We build body-in-white lines for car plants and put the same welding stations into most of them. We need a floor-mounted, six-axis spot welding robot arm, complete with its servo-driven welding gun.

1. Volume is 300 a year.
2. The arm carries 165 kg at the tool flange, gun included. The flange follows ISO 9409-1-160-6-M10, so that our other tools fit.
3. Its wrist centre reaches at least 2,400 mm from the vertical axis, at any bearing, with no dead sector.
4. It turns about the vertical axis at 90°/s or more, swings its arm at 75°/s and moves its wrist at 120°/s. It returns to a point within 0.3 mm.
5. The gun presses with 3,920 N at the tips. It welds 500 mm in from a panel's edge, opens 250 mm and shuts from fully open in 0.5 s. It takes 16 mm caps to ISO 5821.
6. Our cabinets hold the controller and a 600 V, 100 kVA weld inverter, with current on for 10% of the time. They supply 24 V, and 400 V three-phase at 8 kW on average. Water comes at 4 bar, up to 12 l/min.
7. It stands on 1,200 mm square of floor, and weighs at most 2,000 kg with gun and footing.
8. With power off it holds any pose. If control fails, the main axes are arrested at the ends of their travel, at full load and speed.
9. It works among weld spatter and dripping water.
10. Any motor can be changed without dismantling the arm, and the gun comes off whole.

The maker has machining, sheet metal, welding, coating, electronics and fitting shops, and outside suppliers of castings, forgings, extrusions, mouldings, gears, bearings and drives.

The designer's answer:

**What a loaded arm asks**

The worst static case is the arm stretched level with the gun on. The payload alone, 165 kg at 2.67 m from the shoulder, makes 165 × 9.81 × 2.67 = 4,300 N m. With the arm's own weight and the gun's overhang I estimate 9,700 N m at the shoulder, 4,050 at the elbow and 1,040 at the wrist.

Reach comes from a 320 mm shoulder offset, a 1,160 mm link arm and a 1,280 mm forearm: 2,760 mm to the wrist centre.

**Elbow drive: on the arm or on the column**

A parallelogram would let the elbow's drive sit at the shoulder. The motor's working parts (19 kg) and the reducer (56 kg) cost 75 × 9.81 × 1.16 = 850 N m when they ride on the link arm, about a tenth of the total once the motor's housing is added. A parallelogram also folds flat before it has swung 180°, while the elbow here swings 274°. I take the plain serial arm.

**Pulling the shoulder back up**

A 32 N m motor through a 231:1 reducer gives 32 × 231 × 0.85 = 6,280 N m, and the reducer is rated at 6,200. That can't hold 9,700, so the arm needs a counterbalance.

A gas-loaded hydraulic cylinder, 63 mm bore with a 40 mm rod, has 1,861 mm² of annulus. At 160 bar it pulls 29.8 kN on a 159 mm lever with the arm level, which gives about 4,750 N m. That leaves 4,950 for the motor. A steel spring with the same pull, 22 kN rising to 30 over 187 mm, would store 11 kJ. At about 140 J/kg that is nearly 80 kg of wire.

The steel pins carry the pull 26 mm from their seats. At 34 kN on a quick move their 50 mm shanks see 34,000 × 26 / 12,270 = 72 MPa.

**Turning right round with the lines inside**

A1 needs a hollow middle for the harness, so its motor stands beside the axis. A 22-tooth pinion drives a 110-tooth gear, then a 37.3:1 hollow cycloidal reducer. An 80 mm tube carries the lines through.

A fixed lug against a fixed block would stop the column short of a full turn. The lug therefore pushes a slide along a rod until it meets a buffer, which allows ±185°.

A1 is rated at 4,900 N m and carries no weight torque. The elbow uses the same motor with 211:1, and its reducer gives 4,900 against 4,050.

**A wrist driven from behind the elbow**

Motors at the wrist would be simpler. But the windings, rotors and brakes of three small ones weigh 15.6 kg, which adds about 180 N m at the elbow from 1.2 m out. Behind the elbow they help to balance the forearm.

Three nested steel shafts, 55, 30 and 15 mm, carry the drives forward. Belts drive the outer two, and the A6 motor is coupled straight to the inner one. Without its halfway bearing the 15 mm shaft would span 1.2 m and whirl near 1,300 rpm. With it, I estimate over 5,000, against 3,300 in use.

Bevel gears and belts in the fork lead to the last two reducers. The wrist's belts all lie ahead of the reducers, so their stretch is divided by 141 or 81. The inner shaft winds up 2.1° at 12 N m, only 0.03° at the flange.

A4 is rated at 1,400 N m and A5 at 1,250, against 1,040. A6 has 700, enough for 165 kg hung 430 mm off its axis.

**A gun that reaches deep**

A C-shaped gun puts the actuator at the electrode, where it must fit around the panel. A scissor gun keeps it behind the pivot and the front slim. The price is leverage: 3,920 N at 675 mm needs 12.4 kN on a 214 mm lever.

A 10 mm lead screw at 90% efficiency behind a 2:1 belt asks about 11 N m of the motor. The 12 N m wrist motor leaves too little for friction and acceleration, so a longer version gives 24.

The arms are brass castings, with about 50 MPa at the front end of the moving arm's pockets. Brass conducts worse than copper, so they will run warmer; how warm at full duty must be worked out before release. The copper holders see 65 MPa at the clamp. Phenolic bushes, sleeves and plates keep the two arms electrically apart. A bus bar feeds the fixed arm and a flexible copper shunt the moving one. Water runs through each holder and along a jet tube into the cap.

**Castings, plate and bought parts**

At 300 a year, sand patterns pay and permanent moulds for bodies this large do not. Base, column and link arm are ductile iron. Forearm, fork and tilt housing are A356 aluminium, because the same shapes in iron would weigh over 2.6 times as much, out where it costs most torque. Casting asks for draft, mostly 1.5°, nominal walls of 14 to 22 mm in the four largest, and pads that stand proud for milling.

Boxes, lids and flat covers are laser-cut sheet, and the two wrist covers are cast. Shafts have ground bearing seats, and gears are hobbed and hardened. Seven motors per robot justify extruded housings.

Reducers, bearings, bevels, belts, ball screw, transformer, accumulators, windings, brakes and resolvers are bought.

**Lines that twist and lines that hang**

The harness climbs through A1, loops past the shoulder and runs inside the link arm between two windows. The forearm is full of shafts, so the weld cable, water hoses and gun motor cables go outside.

One loop of 1,700 mm spans the elbow. Another 2,000 mm hangs free at the wrist, which takes up 1,900. For that, the controller must hold A4, A6 and their sum within ±180° while the gun is fitted. The 100 mm to spare is to be tried over that range.

**Building and servicing**

Motors are built on a bench. The A1 reducer and column go onto the base, then shoulder drive, link arm, counterbalance and forearm. The outer shaft is pressed in before the A4 reducer slides over it. The other shafts follow from the wrist end, then belts, wrist motors, fork, hand and gun.

Each motor withdraws on its own flange. For A4 and A5 the A6 motor and its spacer come off first, to guide the belt. The arm must be propped, since the brake leaves with the motor. Notches in the gun's side plates let a key reach the two flange screws hidden behind them.

**Check against the brief**

- 300 a year: the processes suit it; to be tested in a first batch.
- Payload: the static torque is within the rating at every axis; castings and bolted joints are to be tested under load. The gun takes an estimated 161 kg of the 165, so little can be added; it must be weighed, and lightened if it is over. The flange is as specified.
- Reach: met, 2,760 mm against 2,400, over 370° of turn.
- Speeds: the ratios allow them at 3,300 rpm, with 105°/s at A1, 85 and 93 for the arm, and 140 or more at the wrist. But lifting the level arm at 75°/s takes 4,950 × 1.31 / 0.85 = 7.6 kW from a 5.5 kW motor. At worst the elbow likewise asks 6.2 kW of its 5.5, and A4 and A5 at 120°/s ask 2.6 of their 2.4; the motors' short-time torque curves have to cover that.
- Repeatability: to be tested.
- Gun force: met by calculation, 3,920 N taking 11 of the motor's 24 N m. The brass arms' fatigue life has still to be calculated.
- Depth: met, 583 mm against 500, from the electrode's axis to the guard's screw heads.
- Opening: met, 285 mm against 250.
- Closing time: 108 mm at 275 mm/s takes 0.39 s, plus starting and stopping; to be tested.
- Caps: met, B0-16-23 to ISO 5821.
- Supplies: built for the stated voltages and duty. Average power and water flow (estimated at 10 l/min) are to be tested.
- Floor: met, 1,020 mm square against 1,200.
- Mass: estimated at 1,750 kg; to be weighed.
- Holding: met while the belts are whole. The shoulder's brake, the tightest, holds 60 × 231 = 13,900 N m, more than the 9,700 without any counterbalance. The wrist's brakes sit ahead of belts, so a broken belt would let its axis drop. The manual therefore has these belts changed every 12,000 hours, which is two years of 250 days in three shifts, and the gun propped before anyone reaches under it. The first batch's belts are to be checked for wear at half that time. The hazard stays open until a belt life sum supports the interval, or brakes are added behind the belts.
- Arrest at full speed: missed. On A1 the payload alone carries ½ × 165 × 2.99² × 1.83² = 2.5 kJ, and the buffer ring has only 48 cm³ of polyurethane. The stops catch an arm that the drives and brakes have already slowed. A1, A2 and A3 need shock absorbers sized for all that moves, at full speed and with the motor still driving; the brackets, pins, screws and castings behind them must be checked for the force, and A1 must keep its full turn. The model that follows has no such absorbers, and mustn't be released without them.
- Spatter and water: guard, gaskets and seals are there, but the wrist's hoses hang exposed and need a spatter-proof sleeve, which isn't in the model yet; to be tested with it.
- Service: met; all seven motors withdraw with the arm assembled, and six screws free the gun.

design.py (build123d, millimetres) builds the pieces and their assembly, and ends with product, the parts list, where each made piece names the folder of its shop programs. Part 1 of 5:

FILE: design.py
"""Six-axis spot welding robot of the 165 kg class, with a servo scissor gun."""

import functools
import math
from bisect import bisect
from contextlib import contextmanager
from itertools import accumulate
from types import SimpleNamespace as Sizes

from build123d import *


def polar(r, angle, about=(0, 0)):
    return (about[0] + r * math.cos(math.radians(angle)), about[1] + r * math.sin(math.radians(angle)))


def circle_of(r, count, about=(0, 0), first=None):
    """Evenly spaced places; the first lies half a step off the axis unless it is given."""
    return [polar(r, (180 / count if first is None else first) + 360 * k / count, about) for k in range(count)]


def four(u, v, about=(0, 0)):
    return [(about[0] + a * u, about[1] + b * v) for a, b in ((1, 1), (-1, 1), (-1, -1), (1, -1))]


def shifted(spots, by):
    return [(u + by[0], v + by[1]) for u, v in spots]


def rectangle(u0, u1, v0, v1, r=0):
    return [(u0, v0, r), (u1, v0, r), (u1, v1, r), (u0, v1, r)]


def octagon(across, diagonal=None, r=0, about=(0, 0)):
    """A square of that size, its corners cut at that distance from the middle."""
    a = across / 2
    b = (diagonal or a) * math.sqrt(2) - a
    return [(about[0] + u, about[1] + v, r) for u, v in ((a, -b), (a, b), (b, a), (-b, a), (-a, b), (-a, -b), (-b, -a), (b, -a))]


# ---------------------------------------------------------------- axes
PLATE_SIZE, PLATE_THICK, PLATE_EDGE, PAD_THICK = 1020, 40, 1, 20
PLATE_OUTLINE = rectangle(-PLATE_SIZE / 2, PLATE_SIZE / 2, -PLATE_SIZE / 2, PLATE_SIZE / 2, 6)
SHOULDER_OUT, SHOULDER_UP, LINK_LENGTH = 320, 780, 1160
FOREARM_LENGTH, FOREARM_DROP, FLANGE_OUT = 1280, -40, 230
SHOULDER = (SHOULDER_OUT, SHOULDER_UP)
POSE = dict(a1=-62, a2=47.5, a3=-14.5, a4=83, a5=-109, a6=-58)
A1_HOME = -90
LIMITS = dict(a1=(A1_HOME - 185, A1_HOME + 185), a2=(-56, 90), a3=(-209, 65), a4=(-350, 350), a5=(-125, 125), a6=(-350, 350))

# ---------------------------------------------------------------- standard parts
PITCH = {3: 0.5, 4: 0.7, 5: 0.8, 6: 1, 8: 1.25, 10: 1.5, 12: 1.75, 16: 2, 20: 2.5}
CLEAR = {3: 3.4, 4: 4.5, 5: 5.5, 6: 6.6, 8: 9, 10: 11, 12: 13.5, 16: 17.5, 20: 22}
HEAD = {3: 5.5, 4: 7, 5: 8.5, 6: 10, 8: 13, 10: 16, 12: 18, 16: 24}  # ISO 4762
SOCKET = {3: 2.5, 4: 3, 5: 4, 6: 5, 8: 6, 10: 8, 12: 10, 16: 14}
SINK = {4: 8, 5: 10, 6: 11, 8: 15, 10: 18, 12: 20, 16: 25}
SEAT_GRIP = 0.012  # seats of bearings on shafts are ground to k5; their grip is drawn on the ring
BEARINGS = {"6202": (15, 35, 11), "6203": (17, 40, 12), "6204": (20, 47, 14), "6205": (25, 52, 15), "6006": (30, 55, 13), "6206": (30, 62, 16), "6207": (35, 72, 17),
            "6014": (70, 110, 20), "6702": (15, 21, 4), "6806": (30, 42, 7), "6811": (55, 72, 9), "7305": (25, 62, 17)}
CIRCLIPS = {52: (2, 4.7, 55, 2.15), 55: (2, 5, 58, 2.15), 72: (2.5, 6.4, 75, 2.65)}  # DIN 472, by bore: thickness, width, the groove's diameter and width
KEYS = {5: (5, 3, 18), 6: (6, 3.5, 36), 8: (7, 4, 40)}  # DIN 6885 A, by width: height, depth in the shaft, length
PILOT_PLAY, KEY_PLAY, SLIDING_PLAY, LEAD_IN = 0.12, 0.06, 0.03, 1
DOWEL_D, DOWEL_LENGTH, DOWEL_POSITION = 10, 24, 0.04
DIAMOND = Sizes(play=0.04, across=8, tips=16)  # the head of a diamond pin, e8, and the rhombus to which it is relieved
PRESS, SET_SCREW = 0.03, Sizes(d=5, length=6, in_bevel=43, in_hub=-19)
BELT_PITCH, BELT_WIDTH, BELT_BACK, PULLEY_WIDTH = 8, 20, 2.6, 24  # HTD 8M
BELT_SHIFT = 3  # a motor slides this far either way on its slots, to slacken and to tension its belt
PLUG_THREAD, PLUG_LENGTH, PLUG_KNEE, PLUG_REACH, LARGE_PLUG_LENGTH = 20, 72, 26, 60, 95
EYE = Sizes(bore=30, r=32, width=28, neck=52, thread=24, pitch=2, shank=24, shoulder=37, grams=750)
LARGE_EYE = Sizes(**{**vars(EYE), "bore": 40, "r": 46, "shoulder": EYE.neck, "grams": 1300})
JAM_NUT = Sizes(across=36, high=12)  # ISO 4035 M24x2
BUFFER_STUD, RIVET_NUT = 15, Sizes(d=7, length=13.5, head=10)
FACE_RING = Sizes(cord=2, wide=2.7, deep=1.5)  # an O-ring and its groove
OIL_PLUG = Sizes(d=10, pitch=1, length=8)  # DIN 906
GAUGE = Sizes(d=6, deep=10)  # with an axis at zero, the mastering gauge's pins enter a reamed hole on each side of the joint

# ---------------------------------------------------------------- motors: z = 0 on the flange, the shaft points to +z
# The large one has tooth coils with short end turns; its 32 N m ask 14 kPa of its air gap.
LARGE = Sizes(name="Large", parts="Large", across=210, corner=134, flange=26, pilot=180, bolt_r=117.5, bolt=12, housing=125, bore=180, shield=20, cap=62, cap_bore=170,
              tie=8, tie_r=101, tie_lengths=(30, 100), front="6207", rear="6206", spring_free=4, seal=52, out_d=28, out=60, key=8, rotor_seat=45, gap_d=125, winding=10,
              brake=Sizes(d=124, length=26, hub=25, screw=5, screw_r=54, newton_metres=60, grams=2200), lead_r=74, lead_d=7, plugs=21, plug_thread=25, stator_grams=9700, rotor_grams=6800, torque=32, kw=5.5)
SMALL = Sizes(name="Small", parts="Small", across=130, corner=87, flange=20, pilot=110, bolt_r=75, bolt=8, housing=100, bore=110, shield=14, cap=56, cap_bore=104,
              tie=6, tie_r=62.5, tie_lengths=(25, 80), front="6205", rear="6204", spring_free=3, seal=40, out_d=22, out=58, key=6, rotor_seat=30, gap_d=76, winding=11,
              brake=Sizes(d=84, length=24, hub=17, screw=4, screw_r=36, newton_metres=22, grams=850), lead_r=47, lead_d=4, plugs=14, plug_thread=20, stator_grams=2550, rotor_grams=1800, torque=12, kw=2.4)
LONG = Sizes(**{**vars(SMALL), "name": "Gun", "housing": 200, "gap_d": 66, "stator_grams": 6600, "rotor_grams": 3100, "torque": 24, "kw": 3.5})
SPIGOT, PILOT_HIGH, CAP_FLOOR, CAP_BOSS, CAP_PILOT, SPRING_ROOM = 5, 4, 6, 10, 3, 2
RESOLVER = Sizes(d=52, gap_d=33, bore=15, length=14)
for motor in (LARGE, SMALL, LONG):
    motor.housing_end = -motor.flange - motor.housing
    motor.shield_end = motor.housing_end - motor.shield
    motor.cap_face, motor.cap_seat, motor.end = motor.shield_end + CAP_PILOT, motor.cap_bore + 2, motor.shield_end - motor.cap
    motor.stack = motor.housing - 2 * (SPIGOT + motor.winding + 1)
    motor.stack_top = -motor.flange - SPIGOT - motor.winding - 1
    motor.bolts, motor.ties = circle_of(motor.bolt_r, 4), four(*polar(motor.tie_r, 67.5))
    motor.brake_screws = circle_of(motor.brake.screw_r, 3)
    motor.lead_way, motor.brake_key = (math.sqrt(motor.lead_r ** 2 - motor.plugs ** 2), motor.plugs), motor.shield_end - 18
    motor.key_at = motor.out - KEYS[motor.key][2] / 2 - 4

# ---------------------------------------------------------------- cycloidal reducers: z = 0 on the output face
# ring: the case's screws; hub: the carrier's. "through" screws pass the part, the others end in its threads.
# tilt: the moment that the main bearings are rated for; ports: the angles of the grease ways in the case's flange.
REDUCERS = dict(
    a1=Sizes(ratio=37.3, torque=4900, tilt=29000, ports=(135,), length=150, carrier=205, body=238, flange=275, flange_at=(-82, -54), ring=circle_of(258, 24), ring_m=12, ring_through=True,
             hub=circle_of(180, 12), hub_m=16, hub_through=True, bore=130, spigot=0, dowel=(180, 0), kg=(62, 88, 5)),
    a2=Sizes(ratio=231, torque=6200, tilt=12500, ports=(180,), length=130, carrier=122, body=143, flange=175, flange_at=(-65, -35), ring=circle_of(160, 16), ring_m=12, ring_through=True,
             hub=circle_of(95, 12), hub_m=16, hub_through=False, bore=32, spigot=80, dowel=(62, 0), kg=(27, 46, 1.3)),
    a3=Sizes(ratio=211, torque=4900, tilt=11000, ports=(180,), length=110, carrier=112, body=135, flange=162, flange_at=(-85, -57), ring=circle_of(148, 16), ring_m=12, ring_through=False,
             hub=[at for at in circle_of(95, 24) if abs(at[1] - FOREARM_DROP) > 10], hub_m=12, hub_through=True, bore=52, spigot=80, dowel=(62, 0), kg=(22, 33, 0.8)),
    a4=Sizes(ratio=141, torque=1400, tilt=3900, ports=(90, 270), length=76, carrier=98, body=106, flange=128, flange_at=(-40, -22), ring=circle_of(118, 12), ring_m=8, ring_through=True,
             hub=[polar(84, s * a) for s in (1, -1) for a in (54, 72, 90, 108, 126)], hub_m=10, hub_through=False, bore=70, spigot=80, dowel=(70, 0), kg=(6, 13, 0.5)),
    a5=Sizes(ratio=141, torque=1250, tilt=3400, ports=(), length=78, carrier=77, body=91, flange=110, flange_at=(-78, -60), ring=circle_of(101, 16), ring_m=8, ring_through=True,
             hub=[polar(56, s * 22.5 * k) for s in (1, -1) for k in range(2, 8)], hub_m=10, hub_through=True, bore=26, spigot=40, dowel=(-56, 0), kg=(5.8, 9.5, 0.4)),
    a6=Sizes(ratio=81, torque=700, tilt=2100, ports=(), length=80, carrier=56, body=68, flange=85, flange_at=(-50, -32), ring=circle_of(77, 12), ring_m=6, ring_through=True,
             hub=circle_of(38, 6), hub_m=10, hub_through=False, bore=26, spigot=40, dowel=(38, 0), kg=(3.6, 6, 0.5)))
A1, A2, A3, A4, A5, A6 = REDUCERS.values()
SPIGOT_HIGH, A4_INPUT, A4_BEARING, A5_PORTS = 6, (-74, -34), -18, circle_of(32, 2)

# ---------------------------------------------------------------- base: z = 0 on its underside
DRAFT = 1.5
FOOT_X, FOOT_Y, FOOT_THICK, FOOT_SEAT = 395, 370, 28, 36
FOOT_BOLTS = four(270, 318) + four(345, 262)
PAD_AT, PAD_SIZE = (305, 285), 170
ANCHORS = four(455, 450)
CONE_LOW, CONE_HIGH, BASE_TOP, BASE_WALL, BASE_DECK = 318, 280, 200, 22, 165
POST_X, POST_HALF, POST_TOP, SWITCH_UP = (294, 350), 42, 322, 300
SWITCH_FACE, SWITCH_GAP = POST_X[0] + 2, 2
BOX_SEAT, BOX_UP = 338, 124  # the connector box behind the base
LEVELLING = [(-360, 0), (0, -345), (368, -120), (368, 120)]
WATER_INLETS, SWITCH_WAY = [(290, 60), (290, 105)], (376, 0)
JACKING = circle_of(252, 4, first=0)
EYE_BOLTS = four(362, 185)  # the robot is lifted by four M20 eye bolts
# A1's trailing stop: a lug on the column takes a slide along until it meets a buffer, 186.5 degrees either side of home
TRAIL = Sizes(y=321, deep=50, half=148, ear=30, bar=28, rod_up=62, high=88, slide=66, nose=30, nose_y=258, nose_up=46, lug_r=288, screws=[(x, 0) for x in (-75, -25, 25, 75)])
STOP_RING = Sizes(bore=36, d=64, t=22)
TRAIL_TRAVEL = TRAIL.half - TRAIL.ear - STOP_RING.t - TRAIL.slide / 2
A1_FACE = BASE_TOP - A1.flange_at[0]

# ---------------------------------------------------------------- column: x forward, y to the robot's left
MODULE, GEAR_TEETH, PINION_TEETH, GEAR_WIDTH, BACKLASH = 2.5, 110, 22, 25, 0.2
A1_MOTOR = (-MODULE * (GEAR_TEETH + PINION_TEETH) / 2, 0)
GEAR_FOOT, GEAR_BORE, GEAR_SCREWS = A1_FACE + 3, 100, circle_of(57, 6)
GEAR_ROOM, SKIRT_R, SKIRT_LOW, DECK, A1_SEAT = A1_FACE + 38, 254, 262, 338, 346
TUBE_D, TUBE_BORE, TUBE_LENGTH, TUBE_END = 88, 80, 230, Sizes(d=85, length=38)
DRUM_R, NEAR_SIDE, DRUM_END, COLUMN_FRONT, COLUMN_WALL = 176, -165, 70, 390, 18
A2_SEAT, A2_WEB, MOTOR_ROOM = -90, -68, 150
NEAR_WING = [(-215, 325, 20), (235, 325), (235, 880), (90, 880, 60), (-215, 530, 70)]
FAR_WING = [(-215, 325, 20), (130, 325), (130, 850, 12), (-352, 850, 70), (-352, 700, 90), (-215, 540, 90)]
FAR_SIDE = (112, 128)
FRONT_BOX = [(110, 325), (215, 325), (285, 385, 40), (COLUMN_FRONT + 6, 385, 20), (COLUMN_FRONT + 6, 760), (110, 760)]
BALANCER_PIVOT, BALANCER_CRANK, PIN_SEAT, BALANCER_PLANE = (-290, 780), 165, 290, 316
REAR_STOP, BUFFER_PLANE = (-30, 770), 175
FRONT_STOP = Sizes(x=(100, 176), z=(518, 602), y=220)  # the link arm's buffer meets this block at 91 degrees
RIB = Sizes(t=32, slope=-11.5, out=250, outer=(0, 398), inner=(265, 420), web=(265, 485))  # along the rib from the pivot
GEAR_NIPPLE = (-20, -95)
DRUM_PORTS, DRUM_HOLE = Sizes(y=-8, inlet=-26, drain=-52), Sizes(y=-145, angle=19)
GLAND_PLATE, GLAND_SCREWS, GLAND_APART = (20, 480), four(62, 78), (24, 32)
COVER_AT, COVER_SCREWS = (-50, 562), four(88, 34)
DUCT = Sizes(deep=60, high=100, wall=5, y=(-175, 205), up=445, screws=four(80, 22, (-50, 445)))
HARNESS_WAY, HARNESS_D = (30, 440), 96
FIXING_Y = [(-160, 420), (-130, 520), (20, 660), (-280, 690)]
FIXING_Z = [polar(225, a) for a in (22, 36, 235, 305)]
LINK_FACE = DRUM_END - A2.flange_at[0]

# ---------------------------------------------------------------- link arm: z from shoulder to elbow; rows: z, back, front, inner and outer side
LINK_PARTING, LINK_WALL = 172, 16
LINK_ROWS = [(z, x0, x1, y0, y1, (3.5, 6), LINK_PARTING) for z, x0, x1, y0, y1 in (
    (-178, -178, 178, 140, 284), (0, -178, 178, 140, 284), (110, -160, 180, 140, 286), (260, -128, 182, 140, 290), (480, -108, 166, 140, 286),
    (700, -110, 134, 140, 272), (880, -118, 118, 140, 254), (1000, -128, 124, 140, 236), (1100, -136, 134, 140, 222))]
HUB_R, HUB_RECESS, HUB_WEB, HUB_RIM, HEAD_R, HEAD_FACE, HEAD_WEB = 146, 124, 175, 290, 165, 185, 165
HUB_SCREWS = circle_of(135, 4)
WINDOWS = [((25, 340), 296), ((10, 760), 276)]  # where the harness enters and leaves, and the seat of each cover
WINDOW_D, WINDOW_SCREW_R, GROMMET_D = 88, 54, 78
LINK_FIXING = [(0, -62), (0, 62), (0, LINK_LENGTH - 120), (0, LINK_LENGTH + 120)]
LINK_BUFFER = Sizes(x=222, z=-60, d=80, high=80)
LINK_LUG = [(140, LINK_BUFFER.z), (256, LINK_BUFFER.z, 6), (256, -36, 20), (205, 50, 30), (140, 80)]
# A3's stop: a ringed pin on the link arm meets the ends of a curved rib on the forearm, 1.5 degrees past each limit
ELBOW_STOP = Sizes(r=200, lag=26, seat=138, deep=32, rib=(180, 215), top=134, overrun=1.5)
ELBOW_PIN = polar(ELBOW_STOP.r, -90 - ELBOW_STOP.lag, (0, LINK_LENGTH))
ELBOW_FACE = LINK_FACE + A3.flange_at[0]

# ---------------------------------------------------------------- forearm: x from elbow to wrist; rows: x, bottom, top, right and left side
FOREARM_BACK, FOREARM_WALL, TUBE_R = -170, 14, 75
FOREARM_AXIS = (0, FOREARM_DROP)
A4_FACE = -400  # from the wrist centre
FOREARM_END = FOREARM_LENGTH + A4_FACE + A4.flange_at[0]
FOREARM_ROWS = [(x, z0, z1, -y1, -y0, n, 0) for x, z0, z1, y0, y1, n in (
    (FOREARM_BACK, -168, 190, -128, 100, 4.5), (-90, -178, 205, -128, 101, 4.5), (0, -176, 200, -124, 101, 4), (90, -158, 156, -114, 100, 3.4), (180, -132, 92, -100, 94, 2.8),
    (290, -118, 54, -84, 82, 2.3), (440, FOREARM_DROP - TUBE_R, 40, -76, 76, 2), (600, FOREARM_DROP - TUBE_R, FOREARM_DROP + TUBE_R, -TUBE_R, TUBE_R, 2),
    (775, FOREARM_DROP - TUBE_R - 3, FOREARM_DROP + TUBE_R + 3, -TUBE_R - 3, TUBE_R + 3, 2))]
LOAD_PAD = Sizes(x=(-160, -40), top=246, y=84, holes=four(40, 20, (-100, 42)))
GUIDE_PAD = Sizes(x=545, top=88, at=(570, 0))
GUIDE = Sizes(d=16, sunk=24, thread=42, foot=48, bend=32, rise=33, arm=293, eye_r=46, eye=290)
DATUM_PAD = Sizes(y=-131, r=70, at=(-40, 20))
SIDE_PADS = [((15, 140), -124), ((-100, 135), -130)]
FOREARM_FIXING = Sizes(side=[(-100, 234), (320, 70), (320, -135), (520, 70)], back=[polar(51, a, FOREARM_AXIS) for a in (80, 180, 280)])  # for the fixtures
CLIP_PADS = [((110, 40), -122, 24), ((640, FOREARM_DROP), 88, 68)]  # place, height and the clamp's bore
CASE_FLOOR, CASE_BACK, MOTOR_FACE, SPACER = -182, -242, -258, 95
WRIST_TEETH, REAR_TEETH, REAR_CENTRES, SPACER_NOSE, SPACER_WALL = 30, 32, 160, 14, 6
A4_MOTOR, A5_MOTOR = polar(REAR_CENTRES, 122, FOREARM_AXIS), polar(REAR_CENTRES, 72, FOREARM_AXIS)
CASE_SIDE = -160
CASE_OUTLINE = [(CASE_SIDE, -118, 18), (82, -118, 30), (112, 10, 60), (112, 188, 20), (CASE_SIDE, 188, 18)]
CASE_POCKET = [(-105, -100, 20), (66, -100, 20), (96, 15, 40), (96, 171, 24), (-140, 171, 24), (-140, 20, 40)]
CASE_SCREWS = [(-70, -78), (46, -76), (-102, -8), (70, 10), (14, 150), (-62, 152)]
PLATE_SCREWS = [(-135, -55), (-150, 85), (-60, 179.5), (45, 179.5), (104, 35), (83, -72), (-20, -109)]
CASE_DOWELS, PLATE_DOWELS, CASE_HOLES = [(-85, 70), (60, 80)], [(-135, -90), (-145, 176)], [(-146, z) for z in (-75, -20, 35)]
A4_BELT, A5_BELT = -199, -226
A5_APEX, A6_APEX, BEVEL_FACE, BEVEL_TOE, BEVEL_KEY, BEVEL_BACK = -320, -240, 11, 23, 37, 52
BEVEL_MODULE, BEVEL_TEETH, BEVEL_BACKLASH = 2, 32, 0.15
BEVEL_R = BEVEL_MODULE * BEVEL_TEETH / 2
# The three nested shafts run in sealed ball bearings, which are pressed up to a collar; those halfway keep them from whirling below 5,000 rpm.
RELIEF, HALFWAY, END_SPRING, SHIM = 0.04, 330, 12, 1
A5_BEARING, A5_SPACER = FOREARM_LENGTH + A4_FACE + A4_BEARING, A5_APEX - BEVEL_BACK - A4_FACE - A4_BEARING - BEARINGS["6006"][2]
OUTER = Sizes(d=55, drawn=57, bore=42, x=(A4_BELT - 12, FOREARM_END - 6), keys=(A4_BELT, FOREARM_END - 20), relief=None,
              collar=(FOREARM_BACK + BEARINGS["6811"][2], FOREARM_LENGTH + A4_FACE + A4_INPUT[0]))
MIDDLE = Sizes(d=30, drawn=31, bore=21, x=(MOTOR_FACE + 1, FOREARM_LENGTH + A5_APEX - BEVEL_TOE), keys=(A5_BELT, FOREARM_LENGTH + A5_APEX - BEVEL_KEY), relief=(A5_BELT + 14, HALFWAY - 12),
               collar=(HALFWAY, A5_BEARING - A5_SPACER))
NOSE_SEAT = (A6_APEX + BEVEL_BACK, A6_APEX + BEVEL_BACK + BEARINGS["6202"][2] + SHIM)  # carries the inner shaft behind its bevel, and takes the thrust
INNER = Sizes(d=15, drawn=16, bore=0, x=(MOTOR_FACE - SPACER + SMALL.out + END_SPRING, FOREARM_LENGTH + NOSE_SEAT[1] - SHIM), keys=(MOTOR_FACE - 13, FOREARM_LENGTH + A6_APEX + BEVEL_KEY),
              relief=(MOTOR_FACE, HALFWAY - 12), collar=(HALFWAY, MIDDLE.x[1] - 9))
BOX = Sizes(wide=149, long=321, deep=122, t=2.5, bend=2.5, lip=18, end_lip=22, seam=0.2, gasket=3, lid_gap=2, gland_up=72, gland=32, earth_up=32,
            screws=[(s * 85, v) for s in (1, -1) for v in (-145, -48, 48, 145)] + [(0, 147), (0, -147)])
BOX_AT = (-262, -8)
BULKHEAD = Sizes(long=140, wide=43, high=29, flange=4, cutout=(112, 35), screws=four(65, 16), up=86)  # a heavy-duty connector's housing of size 24B
ELBOW_BOX = Sizes(screws=[(u, v) for u in (34, 58) for v in (-85, 120)], holes=[(-32, -70), (-32, -116)], hole_d=BOX.gland + 0.4, gland_up=BOX.gland_up, glands=[(-42, 1), (0, 1), (42, 1)], sockets=(), earth=(42, -1))
BASE_BOX = Sizes(screws=four(52, 128), holes=[(10, -72)], hole_d=94, gland_up=36, glands=[(0, 1)], sockets=(1, -1), earth=(-50, 1))
TRANSIT = Sizes(d=BASE_BOX.hole_d - 6, bore=70, length=20, squeeze=1, switch=(30, 8))  # grips the harness in the base's wall, so that A1's twist doesn't pull at the plugs
BOARD = Sizes(wide=90, long=120, t=1.6, holes=four(39, 54), at=(-20, 45), stand=12)
BASE_SOCKETS = dict(data=(0, 53), a1=(-25, 43), a2=(25, 43), a3=(-25, 27), gun=(25, 27), arm=(0, 11), switch=(32, -40), pressure=(26, -52))
ELBOW_SOCKETS = {"arm power": (0, 22), "brakes": (0, -16), "arm signal": (0, -48), **{f"{name} {kind}": (u, v) for name, u in (("a4", -28), ("a5", 0), ("a6", 28)) for kind, v in (("power", 42), ("signal", -32))}}

# ---------------------------------------------------------------- wrist: the origin is its centre, y the A5 axis
FORK_GAP, FORK_FLOOR, FORK_SIDE, COVER_ROOM, COVER_TOP = 88, 108, 130, 157, 165
FORK_HEAD, FORK_TAIL, FORK_RIM, ROOT_HALF, ROOT_FRONT, ROOT_FLANGE = 125, 62, 14, 55, -166, 18
FORK_WAIST = 90
FORK_SCREWS = [polar(FORK_HEAD - 7, a) for a in (30, 105, 255, 330)] + [(-180, s * (FORK_TAIL - 7)) for s in (1, -1)] + [polar(FORK_TAIL - 7, a, (A5_APEX, 0)) for a in (130, 230)]
IDLER = Sizes(d=50, hub=30, throw=4, seat=36)
IDLERS = {1: (A5_APEX / 2, 4), -1: (A6_APEX / 2, 12)}  # by side; each bends its belt in so far that its throw takes up 3 of length either way
FORK_PLUGS, TILT_PLUGS, WRIST_GAUGE = (-280, 0), (0, -10), (62, 0)
FORK_FIXING = [(x, s * z) for x, z in ((-150, 38), (-112, 46)) for s in (1, -1)]  # for the fixture, and to drain the belts' rooms
SLEEVE = Sizes(d=70, flange=90, flange_t=6, screws=circle_of(40, 4), seal=(22, 35, 7), ring=98)
WRIST_BELT = 142
CROSS_D, CROSS_SHAFT = 17, (BEVEL_TOE, WRIST_BELT + 12)
A5_FACE = FORK_FLOOR + A5.flange_at[1]
A6_FACE = FLANGE_OUT - 30
TILT_R, TILT_SIDE, NOSE_END = 70, -85, A6_FACE + A6.flange_at[0]
TILT_SEAL, TILT_CORE = (SLEEVE.d, 90, 10), 84
NOSE_ROOM = [(0, 0), (36, 0), (36, NOSE_END - 48), (60, NOSE_END - 36), (60, NOSE_END), (0, NOSE_END)]
TOOL = Sizes(d=200, pilot=100, pilot_deep=8, screws=circle_of(80, 6, first=0), dowel=(0, 80))  # ISO 9409-1-160-6-M10

# ---------------------------------------------------------------- counterbalance: z from its rear pivot toward the rod's eye
BARREL = Sizes(d=80, bore=63, z=(74, 331), back=EYE.neck + SHIM, block=100, ties=four(37, 37), head=50, rod=40, rod_length=280,
               ring=64, ring_seat=(70.4, 2.3), seal=(50, 24), lip=6, entry=(65, 3), ports=14)
PISTON = Sizes(d=62.5, z=(-31, 3), seat=-14, recess=26, seal=(52, -17, -11), bands=[(60, -28, -22), (60, -6, 0)])  # grooves: root, from, to
PIN = Sizes(shank=50, deep=70, core=44, flange=84, flange_t=10, shoulder=54, fillet=1.5, screws=circle_of(34, 3, first=0))
ROD_EYE = polar(BALANCER_CRANK, 180 - POSE["a2"], SHOULDER)
BALANCER_LENGTH = math.dist(ROD_EYE, BALANCER_PIVOT)

# ---------------------------------------------------------------- gun: the origin is its pivot, x toward the tips, y toward the motor
GUN_OUT, GUN_DROP, GUN_OPEN = 520, -27, 25
THROAT, HOLDER_UP, HOLDER_D, HOLDER_X, CLAMP_END = 675, 202, 54, (340, 698), 420
UPPER_EYE, LOWER_EYE = (-276, 348), (-163, -320)
ARM_HALF, RIB_HALF, WEB_HALF, FORK_HALF, FORK_SLOT, FORK_LONG = 22, 20, 6, 36, 16.2, 40
EYE_PIN, EYE_FLANGE = 24, 2
UPPER_OUTLINE = [(335, 173), (335, 234), (-11, 296, 90), (-150, 388, 60), (-228, 376), (-228, 320), (-172, 312, 90), (-58, 198, 60), (-58, 88, 12), (64, 88, 12), (70, 150, 30)]
UPPER_POCKET = [(285, 187, 9), (285, 226, 9), (56, 266, 14), (88, 170, 14)]
LOWER_OUTLINE = [(335, -232), (335, -173), (68, -146, 50), (42, 0), (-42, 0), (-46, -270, 70), (-115, -292), (-115, -348), (-10, -338, 90), (80, -266, 120)]
LOWER_POCKET = [(285, -185, 9), (285, -221, 9), (66, -249, 14), (80, -164, 14)]
ARM_BOLTS, CLAMP_BOLTS, CLAMP_UP = four(33, 30, (0, 144)), (366, 400), 41
PIVOT_D, HUB_D, BUSH_D = 36, 104, 48
BUSH_OVERSIZE = Sizes(pivot=0.1, eye=0.12)  # the laminate bushes are bored so much larger, as they close when they are pressed in
CHEEK = (28, 58)
CHEEK_OUTLINE = [(80, -78, 30), (80, 100, 20), (66, 130, 20), (66, 200, 16), (-62, 200, 16), (-62, 95, 12), (-140, 95, 8), (-140, -55, 8), (-62, -55, 12), (-50, -78, 12)]
SIDE_PLATE = Sizes(y=78, x=(-495, -52), z=(-55, 95), front=four(21, 45, (-97, 20)), rear=[(x, s * v - GUN_DROP) for x, v in ((-480, 45), (-444, 22)) for s in (1, -1)],
                   front_dowels=circle_of(62, 2, (-97, 20)), rear_dowels=circle_of(46, 2, (-448, -GUN_DROP)), transformer=four(55, 50, (-235, 20)), notch=(40, 11))
TONGUE = Sizes(end=-432, half=59, pocket=(24, 38))
GUARD = Sizes(x=80, half=135, z=(-108, 108), t=3, screws=[(43, 20), (-43, 20)], strip=(72, 22))
TRANSFORMER = Sizes(x=(-305, -145), y=(-208, -78), z=(-120, 270), plug=-450, water=[(-285, -102), (-285, -124)], switch=40, clamp=(-215, -205))
BUS = Sizes(y=-95, t=15, half=22, screws=(-132, -106, -2, 24), upper=238, lower=20)
SHUNT_PAD, LUG_SCREWS = (11, -190), [(13, 0), (-13, 0)]
CAP = Sizes(d=16, length=23, socket=12, deep=10, taper=1 / 10, gap=2)  # ISO 5821 B0-16-23
SHANK = Sizes(d=22, neck=48, seat=16, bore=8)
FEED = Sizes(d=12, bore=9, collar=10, jet=6, jet_bore=5, jet_end=17)  # the tubes that lead the water to the cap
MAST = Sizes(x=(-425, -345), top=340, t=10, screws=four(22, 40, (-385, 20)), holes=[(-382, 302), (-360, 328)])
MANIFOLD = Sizes(x=(-500, -345), z=(288, 342), deep=50, rail=315, rails=(14, 36), ports=(-472, -412))

# the actuator: z from its upper eye, the rod comes out toward -z
GUN_TEETH, GUN_CENTRES, SCREW_LEAD = (22, 44), 206, 10
GUN_MOTOR = polar(GUN_CENTRES, 111)
LID_Z, GEAR_CASE_Z, GEAR_FLOOR, GUN_BELT = -76, -140, -120, -97
GEAR_CASE = [(76, -76, 30), (76, 50, 60), (4, 190, 60), (4, 272, 14), (-152, 272, 14), (-152, 130, 40), (-76, -26, 60), (-76, -76, 30)]
GEAR_POCKET = ((0, 0), 65, GUN_MOTOR, 46)
LID_SCREWS = [(57, -57), (-57, -57), (-12, 258), (-136, 258), (-137, 180), (-12, 200), (-110, 90), (40, 92)]
BLOCK_SCREWS = circle_of(44, 4, first=0)
ACTUATOR = Sizes(across=104, corner=66, bore=72, ties=four(39, 39), block=-225, tube=-435, gland=-472, rod=55, nut=(-260, -190), screw_end=-395)
OPEN_EYE = polar(math.hypot(*LOWER_EYE), math.degrees(math.atan2(LOWER_EYE[1], LOWER_EYE[0])) - GUN_OPEN)
ACTUATOR_LENGTH = math.dist(UPPER_EYE, OPEN_EYE)
GUN_STROKE = math.dist(UPPER_EYE, LOWER_EYE) - ACTUATOR_LENGTH


# ================================================================ features
# A feature runs along "x", "y" or "z" from a to b; places across it are (y, z), (x, z) or (x, y).
CUT = Mode.SUBTRACT
MIDDLE_OF = [(0, 0)]
open_holes = []


def point(axis, w, u=0, v=0):
    return Vector({"x": (w, u, v), "y": (u, w, v), "z": (u, v, w)}[axis])


def place(axis, w, way=1, at=(0, 0), turn=0):
    """Where a round part sits: its z along the axis, or against it."""
    return Location(Plane(point(axis, w, *at), x_dir=point(axis, 0, 1), z_dir=point(axis, way))) * Rot(0, 0, turn)


def radial(axis, w, r, angle, about=(0, 0)):
    """A place on a round body: its z points away from the axis."""
    return Location(Plane(point(axis, w, *polar(r, angle, about)), x_dir=point(axis, 1), z_dir=point(axis, 0, *polar(1, angle))))


def piece(function):
    """A piece is built once, and keeps the list of its holes for the machines."""
    @functools.wraps(function)
    def made(*sizes):
        if repr(sizes) not in built:
            open_holes.append([])
            built[repr(sizes)] = function(*sizes)
            built[repr(sizes)].holes = open_holes.pop()
        return built[repr(sizes)]
    built = {}
    return made


def outline(axis, w, corners):
    """A sketch through corners (u, v) or (u, v, radius)."""
    spots, edges = [point(axis, w, *c[:2]) for c in corners], []
    for k, (c, p) in enumerate(zip(corners, spots)):
        r = c[2] if len(c) > 2 else 0
        a, b = (spots[k - 1] - p).normalized(), (spots[(k + 1) % len(spots)] - p).normalized()
        half = math.acos(max(-1, min(1, a.dot(b)))) / 2
        edges.append((p + a * r / math.tan(half), p + (a + b).normalized() * (r / math.sin(half) - r), p + b * r / math.tan(half)) if r else (p, None, p))
    lines = []
    for (start, mid, end), following in zip(edges, edges[1:] + edges[:1]):
        lines += [Edge.make_three_point_arc(start, mid, end)] if mid is not None else []
        lines += [Edge.make_line(end, following[0])] if (end - following[0]).length > 1e-6 else []
    return Face(Wire(lines))


def round_face(axis, w, d, at=(0, 0)):
    return Face(Wire.make_circle(d / 2, Plane(place(axis, w, 1, at))))


def loop(axis, w, a, ra, b, rb):
    """A sketch round two circles, as a belt lies."""
    line = math.degrees(math.atan2(b[1] - a[1], b[0] - a[0]))
    side = math.degrees(math.acos((ra - rb) / math.dist(a, b)))
    first = [point(axis, w, *polar(ra, line + t, a)) for t in (side, 180, -side)]
    second = [point(axis, w, *polar(rb, line + t, b)) for t in (-side, 0, side)]
    return Face(Wire([Edge.make_three_point_arc(*first), Edge.make_line(first[2], second[0]), Edge.make_three_point_arc(*second), Edge.make_line(second[2], first[0])]))


def oblong(axis, w, d, at, angle):
    """A sketch of the slot in which something of that diameter slides to tension a belt."""
    return loop(axis, w, polar(BELT_SHIFT, angle, at), d / 2, polar(-BELT_SHIFT, angle, at), d / 2)


def slab(axis, a, b, sketch, mode=Mode.ADD):
    extrude(sketch if isinstance(sketch, Face) else outline(axis, a, sketch), b - a, dir=point(axis, 1), mode=mode)


def spun(axis, profile, at=(0, 0)):
    """The solid of a profile (radius, along) or (radius, along, corner radius)."""
    return Solid.revolve(outline("y", 0, profile), 360, Axis.Z).moved(place(axis, 0, 1, at))


def turned(axis, profile, at=(0, 0), mode=Mode.ADD):
    where = place(axis, 0, 1, at)
    revolve(outline("y", 0, profile).moved(where), Axis(where.position, point(axis, 1)), mode=mode)


def rod(axis, a, b, d, at=(0, 0)):
    return Solid.make_cylinder(d / 2, abs(b - a), Plane(place(axis, min(a, b), 1, at)))


def disc(axis, a, b, d, at=(0, 0), mode=Mode.ADD):
    slab(axis, a, b, round_face(axis, a, d, at), mode)


def steps(*lengths, ends=0.5):
    """The profile of a shaft from (diameter, from, to), rising along z, with a chamfer at each end."""
    rim = [(d / 2, z) for d, a, b in lengths for z in (a, b)]
    (r0, z0), (r1, z1) = rim[0], rim[-1]
    return [(0, z0), (r0 - ends, z0), (r0, z0 + ends), *rim[1:-1], (r1, z1 - ends), (r1 - ends, z1), (0, z1)]


def drafted(axis, parting, end, sketch, edge=0, taper=DRAFT):
    """A cast body that narrows from the parting to its end, where its edge is rounded."""
    face = sketch if isinstance(sketch, Face) else outline(axis, parting, sketch)
    way = math.copysign(1, face.normal_at().dot(point(axis, 1)))
    where = place(axis, parting, way)
    solid = Solid.extrude_taper(face.moved(where.inverse()), (0, 0, abs(end - parting)), taper)
    solid = solid.fillet(edge, solid.faces().sort_by(Axis.Z)[-1].edges()) if edge else solid
    return (solid if way * (end - parting) > 0 else solid.mirror(Plane.XY)).moved(where)


def boss(axis, parting, end, r, at=(0, 0), edge=0):
    """A round cast body with its draft."""
    return spun(axis, [(0, parting), (r, parting), (r - abs(end - parting) * math.tan(math.radians(DRAFT)), end, edge), (0, end)], at)


def hollows(kind, axis, a, b, spots, d, profile, **more):
    way = math.copysign(1, b - a)
    add([Solid.revolve(outline("y", 0, profile), 360, Axis.Z).moved(place(axis, a, way, s)) for s in spots], mode=CUT)
    open_holes[-1] += [Sizes(kind=kind, at=point(axis, a, *s), along=point(axis, way), d=d, depth=abs(b - a), **more) for s in spots]


def drilled(axis, a, b, spots, d, through=True, kind="drill"):
    deep = abs(b - a)
    hollows(kind, axis, a, b, spots, d, [(0, 0), (d / 2, 0), (d / 2, deep), (0, deep + 0.3 * d * (kind == "drill" and not through))], through=through)


def reamed(axis, a, b, spots, d=DOWEL_D, through=False):
    drilled(axis, a, b, spots, d, through, "ream")


def core_d(d, pitch=None):
    """The tap drill."""
    return math.ceil((d - (pitch or PITCH[d])) * 10 - 1e-6) / 10


def tapped(axis, a, b, spots, d, through=False, pitch=None):
    """A thread from a to b; a blind one is drilled three pitches deeper."""
    pitch, deep = pitch or PITCH[d], abs(b - a)
    core = [] if through else [(core_d(d, pitch) / 2, deep), (core_d(d, pitch) / 2, deep + 3 * pitch)]
    hollows("tap", axis, a, b, spots, d, [(0, 0), (d / 2, 0), (d / 2, deep), *core, (0, deep + 3 * pitch * (not through))], through=through, pitch=pitch)


def sunk(axis, a, seat, b, spots, m):
    """Screw holes from a to b, counterbored down to the seat."""
    drilled(axis, a, b, spots, CLEAR[m])
    drilled(axis, a, seat, spots, SINK[m], False, "sink")


def bored(axis, a, b, d, at=(0, 0), through=False, lead=LEAD_IN):
    """A seat from its mouth a to b, with a lead-in."""
    deep = abs(b - a)
    hollows("bore", axis, a, b, [at], d, [(0, 0), (d / 2 + lead, 0), *([(d / 2, lead)] if lead else []), (d / 2, deep), (0, deep)], through=through, lead=lead)


def sealed_bore(axis, a, b, d, at=(0, 0), through=False):
    """A pilot's seat, with a recess at its mouth for an O-ring."""
    bored(axis, a, b, d, at, through, lead=0)
    bored(axis, a, a + math.copysign(FACE_RING.deep, b - a), d + 2 * FACE_RING.wide, at, lead=0)


def circlip_groove(bore, z, way):
    """A DIN 472 groove in a bore along z, from a bearing's face outward."""
    *_, d, wide = CIRCLIPS[bore]
    disc("z", z, z + way * wide, d, mode=CUT)


def side_hole(kind, at, d, deep, **more):
    """A reamed or tapped hole from a place on a round body toward its axis."""
    inward = Plane(at).reverse()
    add(Solid.make_cylinder(d / 2, deep, inward), mode=CUT)
    open_holes[-1].append(Sizes(kind=kind, at=at.position, along=inward.z_dir, d=d, depth=deep, **more))


def gauge_hole(*where):
    side_hole("ream", radial(*where), GAUGE.d, GAUGE.deep, through=False)


def keyseat(shaft_d, z, width):
    """A DIN 6885 keyseat on the +x side of a shaft along z."""
    _, deep, length = KEYS[width]
    slab("x", shaft_d / 2 - deep, shaft_d / 2 + 1, loop("x", shaft_d / 2 - deep, (0, z - (length - width) / 2), width / 2, (0, z + (length - width) / 2), width / 2), CUT)
    open_holes[-1].append(Sizes(kind="keyseat", at=Vector(shaft_d / 2, 0, z), along=Vector(-1, 0, 0), d=width, depth=deep, length=length))


def keyway_top(bore, width):
    return bore / 2 + KEYS[width][0] - KEYS[width][1] + 0.3


def keyed_bore(a, b, bore, width):
    disc("z", a, b, bore, mode=CUT)
    slab("z", a, b, rectangle(0, keyway_top(bore, width), -(width + KEY_PLAY) / 2, (width + KEY_PLAY) / 2), CUT)


def involute(teeth):
    """A spur gear's sketch, 20 degrees, with a tooth on +x."""
    pitch_r = MODULE * teeth / 2
    base, tip, root = pitch_r * math.cos(math.radians(20)), pitch_r + MODULE, pitch_r - 1.25 * MODULE
    rolled = lambda r: math.sqrt(max(r * r / base / base - 1, 0)) - math.acos(min(base / r, 1))
    half = lambda r: math.degrees((math.pi * MODULE / 2 - BACKLASH) / 2 / pitch_r + rolled(pitch_r) - rolled(r))
    low, edges = max(base, root), []
    for k in range(teeth):
        at = lambda r, side, n=k: Vector(*polar(r, 360 * n / teeth + side * half(r)))
        flank = [low + (tip - low) * t for t in (0, 0.45, 1)]
        edges += [Edge.make_line(at(root, -1), at(low, -1))] if low > root else []
        edges += [Edge.make_three_point_arc(*(at(r, -1) for r in flank)), Edge.make_three_point_arc(at(tip, -1), at(tip, 0), at(tip, 1)), Edge.make_three_point_arc(*(at(r, 1) for r in flank[::-1]))]
        edges += [Edge.make_line(at(low, 1), at(root, 1))] if low > root else []
        edges.append(Edge.make_three_point_arc(at(root, 1), at(root, 0, k + 0.5), at(root, -1, k + 1)))
    return Face(Wire(edges))


# ---------------------------------------------------------------- lofted bodies of the link arm and the forearm
def section(x, y0, y1, z0, z1, n, mid, slope, side):
    """The outline across X at x: y0 to y1 wide at height mid, z0 to z1 high. n: 2 an ellipse, 3 full, 6 nearly square; (above, below) if they differ. Both halves lean in from mid by slope, the draft."""
    y, half, edges = (y0 + y1) / 2, (y1 - y0) / 2, []
    for high, power in zip((z1 - mid, z0 - mid), n if isinstance(n, tuple) else (n, n)):
        if abs(high) < 1e-6:
            edges.append(Edge.make_line((x, y1, mid), (x, y0, mid)))
            continue
        lean = min(slope * abs(high), 0.6 * half)
        turns = [k * math.pi / 400 for k in range(401)]
        rise = [abs(math.sin(t)) ** (2 / power) if 0 < k < 400 else 0 for k, t in enumerate(turns)]
        fine = [Vector(x, y + (half - lean * r) * math.copysign(abs(math.cos(t)) ** (2 / power), math.cos(t)), mid + high * r) for t, r in zip(turns, rise)]
        run = [0, *accumulate((b - a).length for a, b in zip(fine, fine[1:]))]
        spots = [(bisect(run, s := run[-1] * k / 12) - 1, s) for k in range(1, 12)]
        points = [fine[0], *(fine[i] + (fine[i + 1] - fine[i]) * ((s - run[i]) / (run[i + 1] - run[i])) for i, s in spots), fine[-1]]
        ways = [Vector(0, -lean, way * high).normalized() * (run[-1] / 12) for way in (1, -1)]
        edges.append(Edge.make_spline(points, ways, parameters=list(range(13)), scale=False))
    return Wire([edges[side < 0], Edge.make_line((x, y0, mid), (x, y1, mid))] if side else edges)


def rounded(s, depth, how):
    """Rows that close the end s over depth: a "dome", a barrel about "y" or "z" (which narrows at its tip, for draft), or "flat" with an edge of that radius."""
    x, y0, y1, z0, z1, n, mid = s
    y, out = (y0 + y1) / 2, []
    for f in (0.12, 0.2, 0.3, 0.4, 0.5, 0.6, 0.7, 0.8, 0.87, 0.93, 0.97, 0.99, 1):
        fy, fz = {"dome": (f, f), "y": (1, f), "z": (f, 1 - (1 - f) ** 4 * 1.3), "flat": (1, 1)}[how]
        edge = abs(depth) * (1 - f) * (how == "flat")
        out.append((x + depth * (1 - math.sqrt(1 - f * f)), y + (y0 - y) * fy + edge, y + (y1 - y) * fy - edge, mid + (z0 - mid) * fz + edge, mid + (z1 - mid) * fz - edge, n, mid))
    return out


def even(rows):
    """Rows at even steps, on curves that pass through the given ones and never overshoot them: a loft through uneven sections bulges."""
    flat = [(*r[:5], *(r[5] if isinstance(r[5], tuple) else (r[5], r[5])), r[6]) for r in rows]
    steps = [math.hypot(b[0] - a[0], max(abs(v - u) for u, v in zip(a[1:5], b[1:5]))) for a, b in zip(flat, flat[1:])]
    rates = [[(v - u) / h for u, v in zip(a, b)] for a, b, h in zip(flat, flat[1:], steps)]
    slopes = [rates[0], *([2 * p * q / (p + q) if p * q > 0 else 0 for p, q in zip(a, b)] for a, b in zip(rates, rates[1:])), rates[-1]]
    out, count = [], min(max(round(sum(steps) / 15), 20), 40)
    for i in range(count):
        s, k = i * sum(steps) / (count - 1), 0
        while k < len(steps) - 1 and s > steps[k]:
            s, k = s - steps[k], k + 1
        t, h = s / steps[k], steps[k]
        r = [(1 + 2 * t) * (1 - t) ** 2 * a + t * (1 - t) ** 2 * h * p + t * t * (3 - 2 * t) * b + t * t * (t - 1) * h * q for a, b, p, q in zip(flat[k], flat[k + 1], slopes[k], slopes[k + 1])]
        out.append((*r[:5], (r[5], r[6]), r[7]))
    return out


def laid(rows, wall, start, end, past):
    rows = [(*r[:5], r[5] if len(r) > 5 else 2.5, r[6] if len(r) > 6 else (r[3] + r[4]) / 2) for r in rows]
    if wall:
        slope = lambda k, i: (rows[min(k + 1, len(rows) - 1)][i] - rows[max(k - 1, 0)][i]) / (rows[min(k + 1, len(rows) - 1)][0] - rows[max(k - 1, 0)][0])
        rows = [(r[0], *(r[i] + wall * math.hypot(1, slope(k, i)) * (1 if i % 2 else -1) for i in range(1, 5)), *r[5:]) for k, r in enumerate(rows)]
    for way, how in ((1, start), (-1, end)):
        first, rest = (rows[0], rows[1:]) if way > 0 else (rows[-1], rows[-2::-1])
        first = (first[0] + way * (wall if how else -past * bool(wall)), *first[1:])
        rows = ((rounded(first, way * max(how[0] - wall, 1), how[1]) if how else [first]) + rest)[::way]
    return even(rows)


def body(rows, wall=0.0, start=None, end=None, side=0, past=1.0, draft=1.5, at=Plane.XY):
    """A smooth solid along X through rows (x, y0, y1, z0, z1, n, mid); n and mid may be left off; mid = z0 (a flat bottom) is for solid bodies with square or dome ends only.
    start, end: (depth, "dome", "y", "z" or "flat") closes that end inside the first or last x, round or with an edge radius, and the next row lies further in than depth; None cuts it square and leaves it open.
    With wall: the room inside, which runs past an open end. side: 1 or -1 gives only what lies above or below mid; a room then reaches 1 past it, so that a half shell is the one less the other. at: where X, Y and Z lie."""
    rows = [(*r[:6], r[6] - side * bool(wall)) for r in laid(rows, wall, start, end, past)]
    near = [(rows[max(k - 1, 0)], rows[min(k + 1, len(rows) - 1)]) for k in range(len(rows))]
    steep = [min(math.hypot(1, max(abs(b[1] - a[1]), abs(b[2] - a[2])) / (b[0] - a[0])), 4) for a, b in near]
    return Solid.make_loft([at * section(*r, math.tan(math.radians(draft)) * s, side) for r, s in zip(rows, steep)])


ALONG_LINK = Plane((0, 0, 0), x_dir=(0, 0, 1), z_dir=(0, 1, 0))
ALONG_FOREARM = Plane((0, 0, 0), x_dir=(1, 0, 0), z_dir=(0, -1, 0))


# ================================================================ base
@piece
def make_floor_plate():
    with BuildPart() as plate:
        slab("z", 0, PLATE_THICK, PLATE_OUTLINE)
        chamfer(plate.edges().group_by(Axis.Z)[-1], PLATE_EDGE)
        tapped("z", PLATE_THICK, 0, FOOT_BOLTS, 20, through=True)
        drilled("z", PLATE_THICK, 0, ANCHORS, CLEAR[20])
    return plate.part


PAD_HOLES = [(FOOT_BOLTS[k][0] - PAD_AT[0], FOOT_BOLTS[k][1] - PAD_AT[1]) for k in (0, 4)]


@piece
def make_pad():
    with BuildPart() as pad:
        slab("z", 0, PAD_THICK, rectangle(-PAD_SIZE / 2, PAD_SIZE / 2, -PAD_SIZE / 2, PAD_SIZE / 2, 10))
        for at in PAD_HOLES:
            disc("z", 0, PAD_THICK, 24, at, CUT)
    return pad.part


def bolt_pads():
    return [loop("z", 0, a, 28, b, 28) for a, b in zip(FOOT_BOLTS, FOOT_BOLTS[4:])]


@functools.cache
def base_outside():
    with BuildPart() as base:
        add(drafted("z", 0, FOOT_THICK, rectangle(-FOOT_X, FOOT_X, -FOOT_Y, FOOT_Y, 30), edge=5))
        add([drafted("z", 0, FOOT_SEAT, pad) for pad in bolt_pads()])
        turned("z", [(0, 20), (CONE_LOW + 30, 20), (CONE_LOW + 30, FOOT_THICK - 1), (CONE_LOW - 4, FOOT_THICK + 2, 14), (CONE_LOW - 16, 150, 60), (CONE_HIGH + 2, BASE_TOP - 6), (CONE_HIGH + 1, BASE_TOP), (0, BASE_TOP)])
        add(drafted("z", 20, POST_TOP, rectangle(*POST_X, -POST_HALF, POST_HALF, 16), edge=6, taper=1.1))
        add(drafted("z", 20, BASE_TOP - 8, rectangle(250, POST_X[0] + 20, -22, 22, 6)))
        add(drafted("z", 20, BASE_TOP, rectangle(-156, 156, 200, BOX_SEAT + 8, 16)))
        slab("z", FOOT_THICK, BASE_TOP, rectangle(-170, 170, BOX_SEAT, FOOT_Y), CUT)
    return base.part


BOX_ON_BASE = place("y", BOX_SEAT, 1, (0, BOX_UP), 90)
on_base = lambda spots: [(p.X, p.Z) for p in ((BOX_ON_BASE * Pos(*s)).position for s in spots)]


@functools.cache
def base_room():
    with BuildPart() as room:
        turned("z", [(0, -4), (CONE_LOW - BASE_WALL, -4), (CONE_LOW - BASE_WALL - 4, FOOT_THICK), (CONE_LOW - BASE_WALL - 18, BASE_DECK, 10), (0, BASE_DECK)])
        add(drafted("z", -4, BASE_DECK, rectangle(-132, 132, 200, BOX_SEAT - 20, 12), edge=6))
        disc("y", 280, BOX_SEAT + 1, TRANSIT.d, on_base(BASE_BOX.holes)[0])
    return room.part

@piece
def make_base():
    with BuildPart() as base:
        add(base_outside())
        add(base_room(), mode=CUT)
        bored("z", BASE_TOP, BASE_DECK, 2 * A1.body, through=True)
        tapped("z", BASE_TOP, BASE_DECK, A1.ring, A1.ring_m, through=True)
        tapped("z", BASE_TOP, BASE_DECK, JACKING, 8, through=True)  # to lift the reducer off
        drilled("z", FOOT_SEAT, 0, FOOT_BOLTS, CLEAR[20])
        tapped("z", FOOT_THICK, 0, LEVELLING, 8, through=True)  # for the fixture and the earth strap
        tapped("z", FOOT_THICK, 0, EYE_BOLTS, 20, through=True)
        tapped("z", BASE_TOP, BASE_TOP - 27, shifted(TRAIL.screws, (0, TRAIL.y)), 16)
        tapped("x", -156, -128, WATER_INLETS, 20, through=True, pitch=1.5)
        drilled("z", FOOT_THICK, 0, [SWITCH_WAY], 12)
        tapped("y", BOX_SEAT, BOX_SEAT - 12, on_base(BASE_BOX.screws), 6)
        tapped("x", POST_X[1] - 5, POST_X[0] + 5, [(0, SWITCH_UP)], 12, through=True, pitch=1)  # the home switch
    return base.part


BRACKET_SIDE = [(TRAIL.half, 0), (TRAIL.half, TRAIL.high, 3), (TRAIL.half - TRAIL.ear, TRAIL.high), (TRAIL.half - TRAIL.ear, TRAIL.bar - 7, 6.5), (TRAIL.half - TRAIL.ear - 20, TRAIL.bar - 7, 6.5), (TRAIL.half - TRAIL.ear - 20, TRAIL.bar)]
BRACKET_OUTLINE = BRACKET_SIDE + [(-x, *rest) for x, *rest in BRACKET_SIDE[::-1]]
SLIDE_SIDE = [(TRAIL.nose / 2, TRAIL.nose_y - TRAIL.y, 2), (TRAIL.nose / 2, -TRAIL.deep / 2, 6.5), (TRAIL.slide / 2, -TRAIL.deep / 2, 2), (TRAIL.slide / 2, TRAIL.deep / 2, 2)]
SLIDE_OUTLINE = SLIDE_SIDE + [(-x, *rest) for x, *rest in SLIDE_SIDE[::-1]]


@piece
def make_stop_bracket():
    with BuildPart() as bracket:
        slab("y", -TRAIL.deep / 2, TRAIL.deep / 2, BRACKET_OUTLINE)
        sunk("z", TRAIL.bar, TRAIL.bar - 17, 0, TRAIL.screws, 16)
        for s in (1, -1):
            drilled("x", s * TRAIL.half, s * (TRAIL.half - TRAIL.ear), [(0, TRAIL.rod_up)], STOP_RING.bore)
    return bracket.part


@piece
def make_stop_slide():
    """Its foot runs on the bracket, and keeps it from turning on the rod."""
    with BuildPart() as slide:
        slab("z", TRAIL.bar + 0.3, TRAIL.high, SLIDE_OUTLINE)
        slab("z", TRAIL.bar, TRAIL.nose_up, rectangle(-TRAIL.slide, TRAIL.slide, TRAIL.nose_y - TRAIL.y, -TRAIL.deep / 2), CUT)
        bored("x", TRAIL.slide / 2, -TRAIL.slide / 2, STOP_RING.bore + 0.1, (0, TRAIL.rod_up), through=True)
    return slide.part


@piece
def make_stop_rod():
    return headed_pin(STOP_RING.bore, 2 * TRAIL.half)


@piece
def make_box(which):
    """A tray of sheet with a lip all round for its lid; its floor lies on z = 0."""
    t, r, w, l = BOX.t, BOX.bend, BOX.wide / 2, BOX.long / 2
    both = lambda half: half + [(-u, v, q) for u, v, q in half[::-1]]
    with BuildPart() as box:
        slab("y", -l, l, both([(w, 0, r + t), (w, BOX.deep - t, r), (w + BOX.lip, BOX.deep - t, 0), (w + BOX.lip, BOX.deep, 0), (w - t, BOX.deep, r + t), (w - t, t, r)]))
        for s in (1, -1):
            slab("z", 0, r + t, rectangle(-w, w, s * (l - r - t), s * l), CUT)
            end = [(l - r - t - 1, 0, 0), (l, 0, r + t), (l, BOX.deep, r + t), (l - BOX.end_lip, BOX.deep, 0), (l - BOX.end_lip, BOX.deep - t, 0), (l - t, BOX.deep - t, r), (l - t, t, r), (l - r - t - 1, t, 0)]
            slab("x", t + BOX.seam - w, w - t - BOX.seam, [(s * u, v, q) for u, v, q in end])
        for u, v in four(1, 1):  # the four seams and these reliefs are welded tight; the beads are left off
            slab("z", 0, r + t, rectangle(u * (w - r - t), u * w, v * (l - r - t), v * l), CUT)
        for at in which.holes:
            disc("z", 0, t, which.hole_d, at, CUT)
        for at in which.screws:
            disc("z", 0, t, CLEAR[6], at, CUT)
        for u, side in which.glands:
            disc("y", side * l, side * (l - t), BOX.gland + 0.4, (u, which.gland_up), CUT)
        for side in which.sockets:
            slab("y", side * l, side * (l - t), four(BULKHEAD.cutout[0] / 2, BULKHEAD.cutout[1] / 2, (0, BULKHEAD.up)), CUT)
            tapped("y", side * l, side * (l - t), shifted(BULKHEAD.screws, (0, BULKHEAD.up)), 4, through=True)
        disc("y", which.earth[1] * l, which.earth[1] * (l - t), CLEAR[6], (which.earth[0], BOX.earth_up), CUT)
        drilled("z", BOX.deep, BOX.deep - t, BOX.screws, RIVET_NUT.d)
        tapped("z", 0, t, shifted(BOARD.holes, BOARD.at), 3, through=True)
    return box.part


def make_elbow_box():
    return make_box(ELBOW_BOX)


def make_base_box():
    return make_box(BASE_BOX)


def flat(sketch, t, holes=()):
    with BuildPart() as sheet:
        slab("z", 0, t, sketch)
        for spots, d in holes:
            add([rod("z", 0, t, d, at) for at in spots], mode=CUT)
    return sheet.part


@piece
def make_box_lid():
    w, l = BOX.wide / 2 + BOX.lip, BOX.long / 2 + 2
    notches = [c for v in (85, 10, -65) for c in ((-w, v + 6), (-w + 13, v + 6, 4), (-w + 13, v - 6, 4), (-w, v - 6))]
    return flat(rectangle(-w, w, -l, l, 4) + notches, BOX.t, [(BOX.screws, CLEAR[5])])


@piece
def make_board():
    return flat(rectangle(-BOARD.wide / 2, BOARD.wide / 2, -BOARD.long / 2, BOARD.long / 2), BOARD.t, [(BOARD.holes, 3.2)])


def make_resolver_board():
    return make_board()


def make_brake_board():
    return make_board()


# ================================================================ column
def motor_pad(top):
    return Solid.extrude(outline("z", A1_FACE + 14, octagon(LARGE.across - 16, LARGE.corner - 2, 4, A1_MOTOR)), (0, 0, top - A1_FACE - 14))


def column_blocks():
    """The outside of the two wings and of the box under the drum, drafted from y = 0."""
    return [drafted("y", 0, NEAR_SIDE, NEAR_WING, edge=6), drafted("y", 0, FAR_SIDE[1], FAR_WING, edge=6),
            drafted("y", 0, NEAR_SIDE + 0.01, FRONT_BOX, edge=12), drafted("y", 0, DRUM_END - 8, FRONT_BOX, edge=8)]


def column_rooms():
    inside, front = NEAR_SIDE + COLUMN_WALL, COLUMN_FRONT - COLUMN_WALL
    side = [(-420, DECK - 30), (190, DECK - 30), (215, DECK + 10), (272, 406, 20), (front, 406, 12), (front, 790), (260, 790), (260, 990), (-420, 990)]
    return [Solid.extrude(outline("y", inside, side), (0, DRUM_END - 26 - inside, 0)), Solid.extrude(outline("y", 0, rectangle(-420, 108, DECK - 30, 990)), (0, FAR_SIDE[0], 0))]


def column_rounds():
    """Drum, turntable and the boss of the counterbalance."""
    return [boss("y", 0, NEAR_SIDE - 5, DRUM_R, SHOULDER, edge=7), boss("y", 0, DRUM_END, DRUM_R, SHOULDER),
            spun("z", [(0, A1_FACE), (A1.body + 5, A1_FACE), (A1.body + 5, SKIRT_LOW), (SKIRT_R, SKIRT_LOW, 3), (SKIRT_R, DECK - 8, 12), (SKIRT_R - 60, DECK), (0, DECK + 2)]),
            boss("y", FAR_SIDE[0] + 4, PIN_SEAT, 50, BALANCER_PIVOT)]


def balancer_ribs():
    """A rib outside the far wing and a web between the wings lead the counterbalance's pull into the drum."""
    strip = lambda a, b: [polar(v, RIB.slope + 90, polar(u, RIB.slope, BALANCER_PIVOT)) + (6,) for u, v, _ in rectangle(a, b, -RIB.t / 2, RIB.t / 2)]
    return [drafted("y", FAR_SIDE[0] + 4, RIB.out, strip(*RIB.outer), edge=5), drafted("y", 0, FAR_SIDE[0] + 6, strip(*RIB.inner), taper=1),
            drafted("y", 0, DRUM_END - 12, strip(*RIB.web), taper=1), drafted("y", 0, NEAR_SIDE + COLUMN_WALL - 4, strip(*RIB.web), taper=1)]


def motor_recess():
    return spun("y", [(0, A2_SEAT), (MOTOR_ROOM, A2_SEAT), (MOTOR_ROOM + 2.5, NEAR_SIDE - 6), (0, NEAR_SIDE - 6)], SHOULDER)
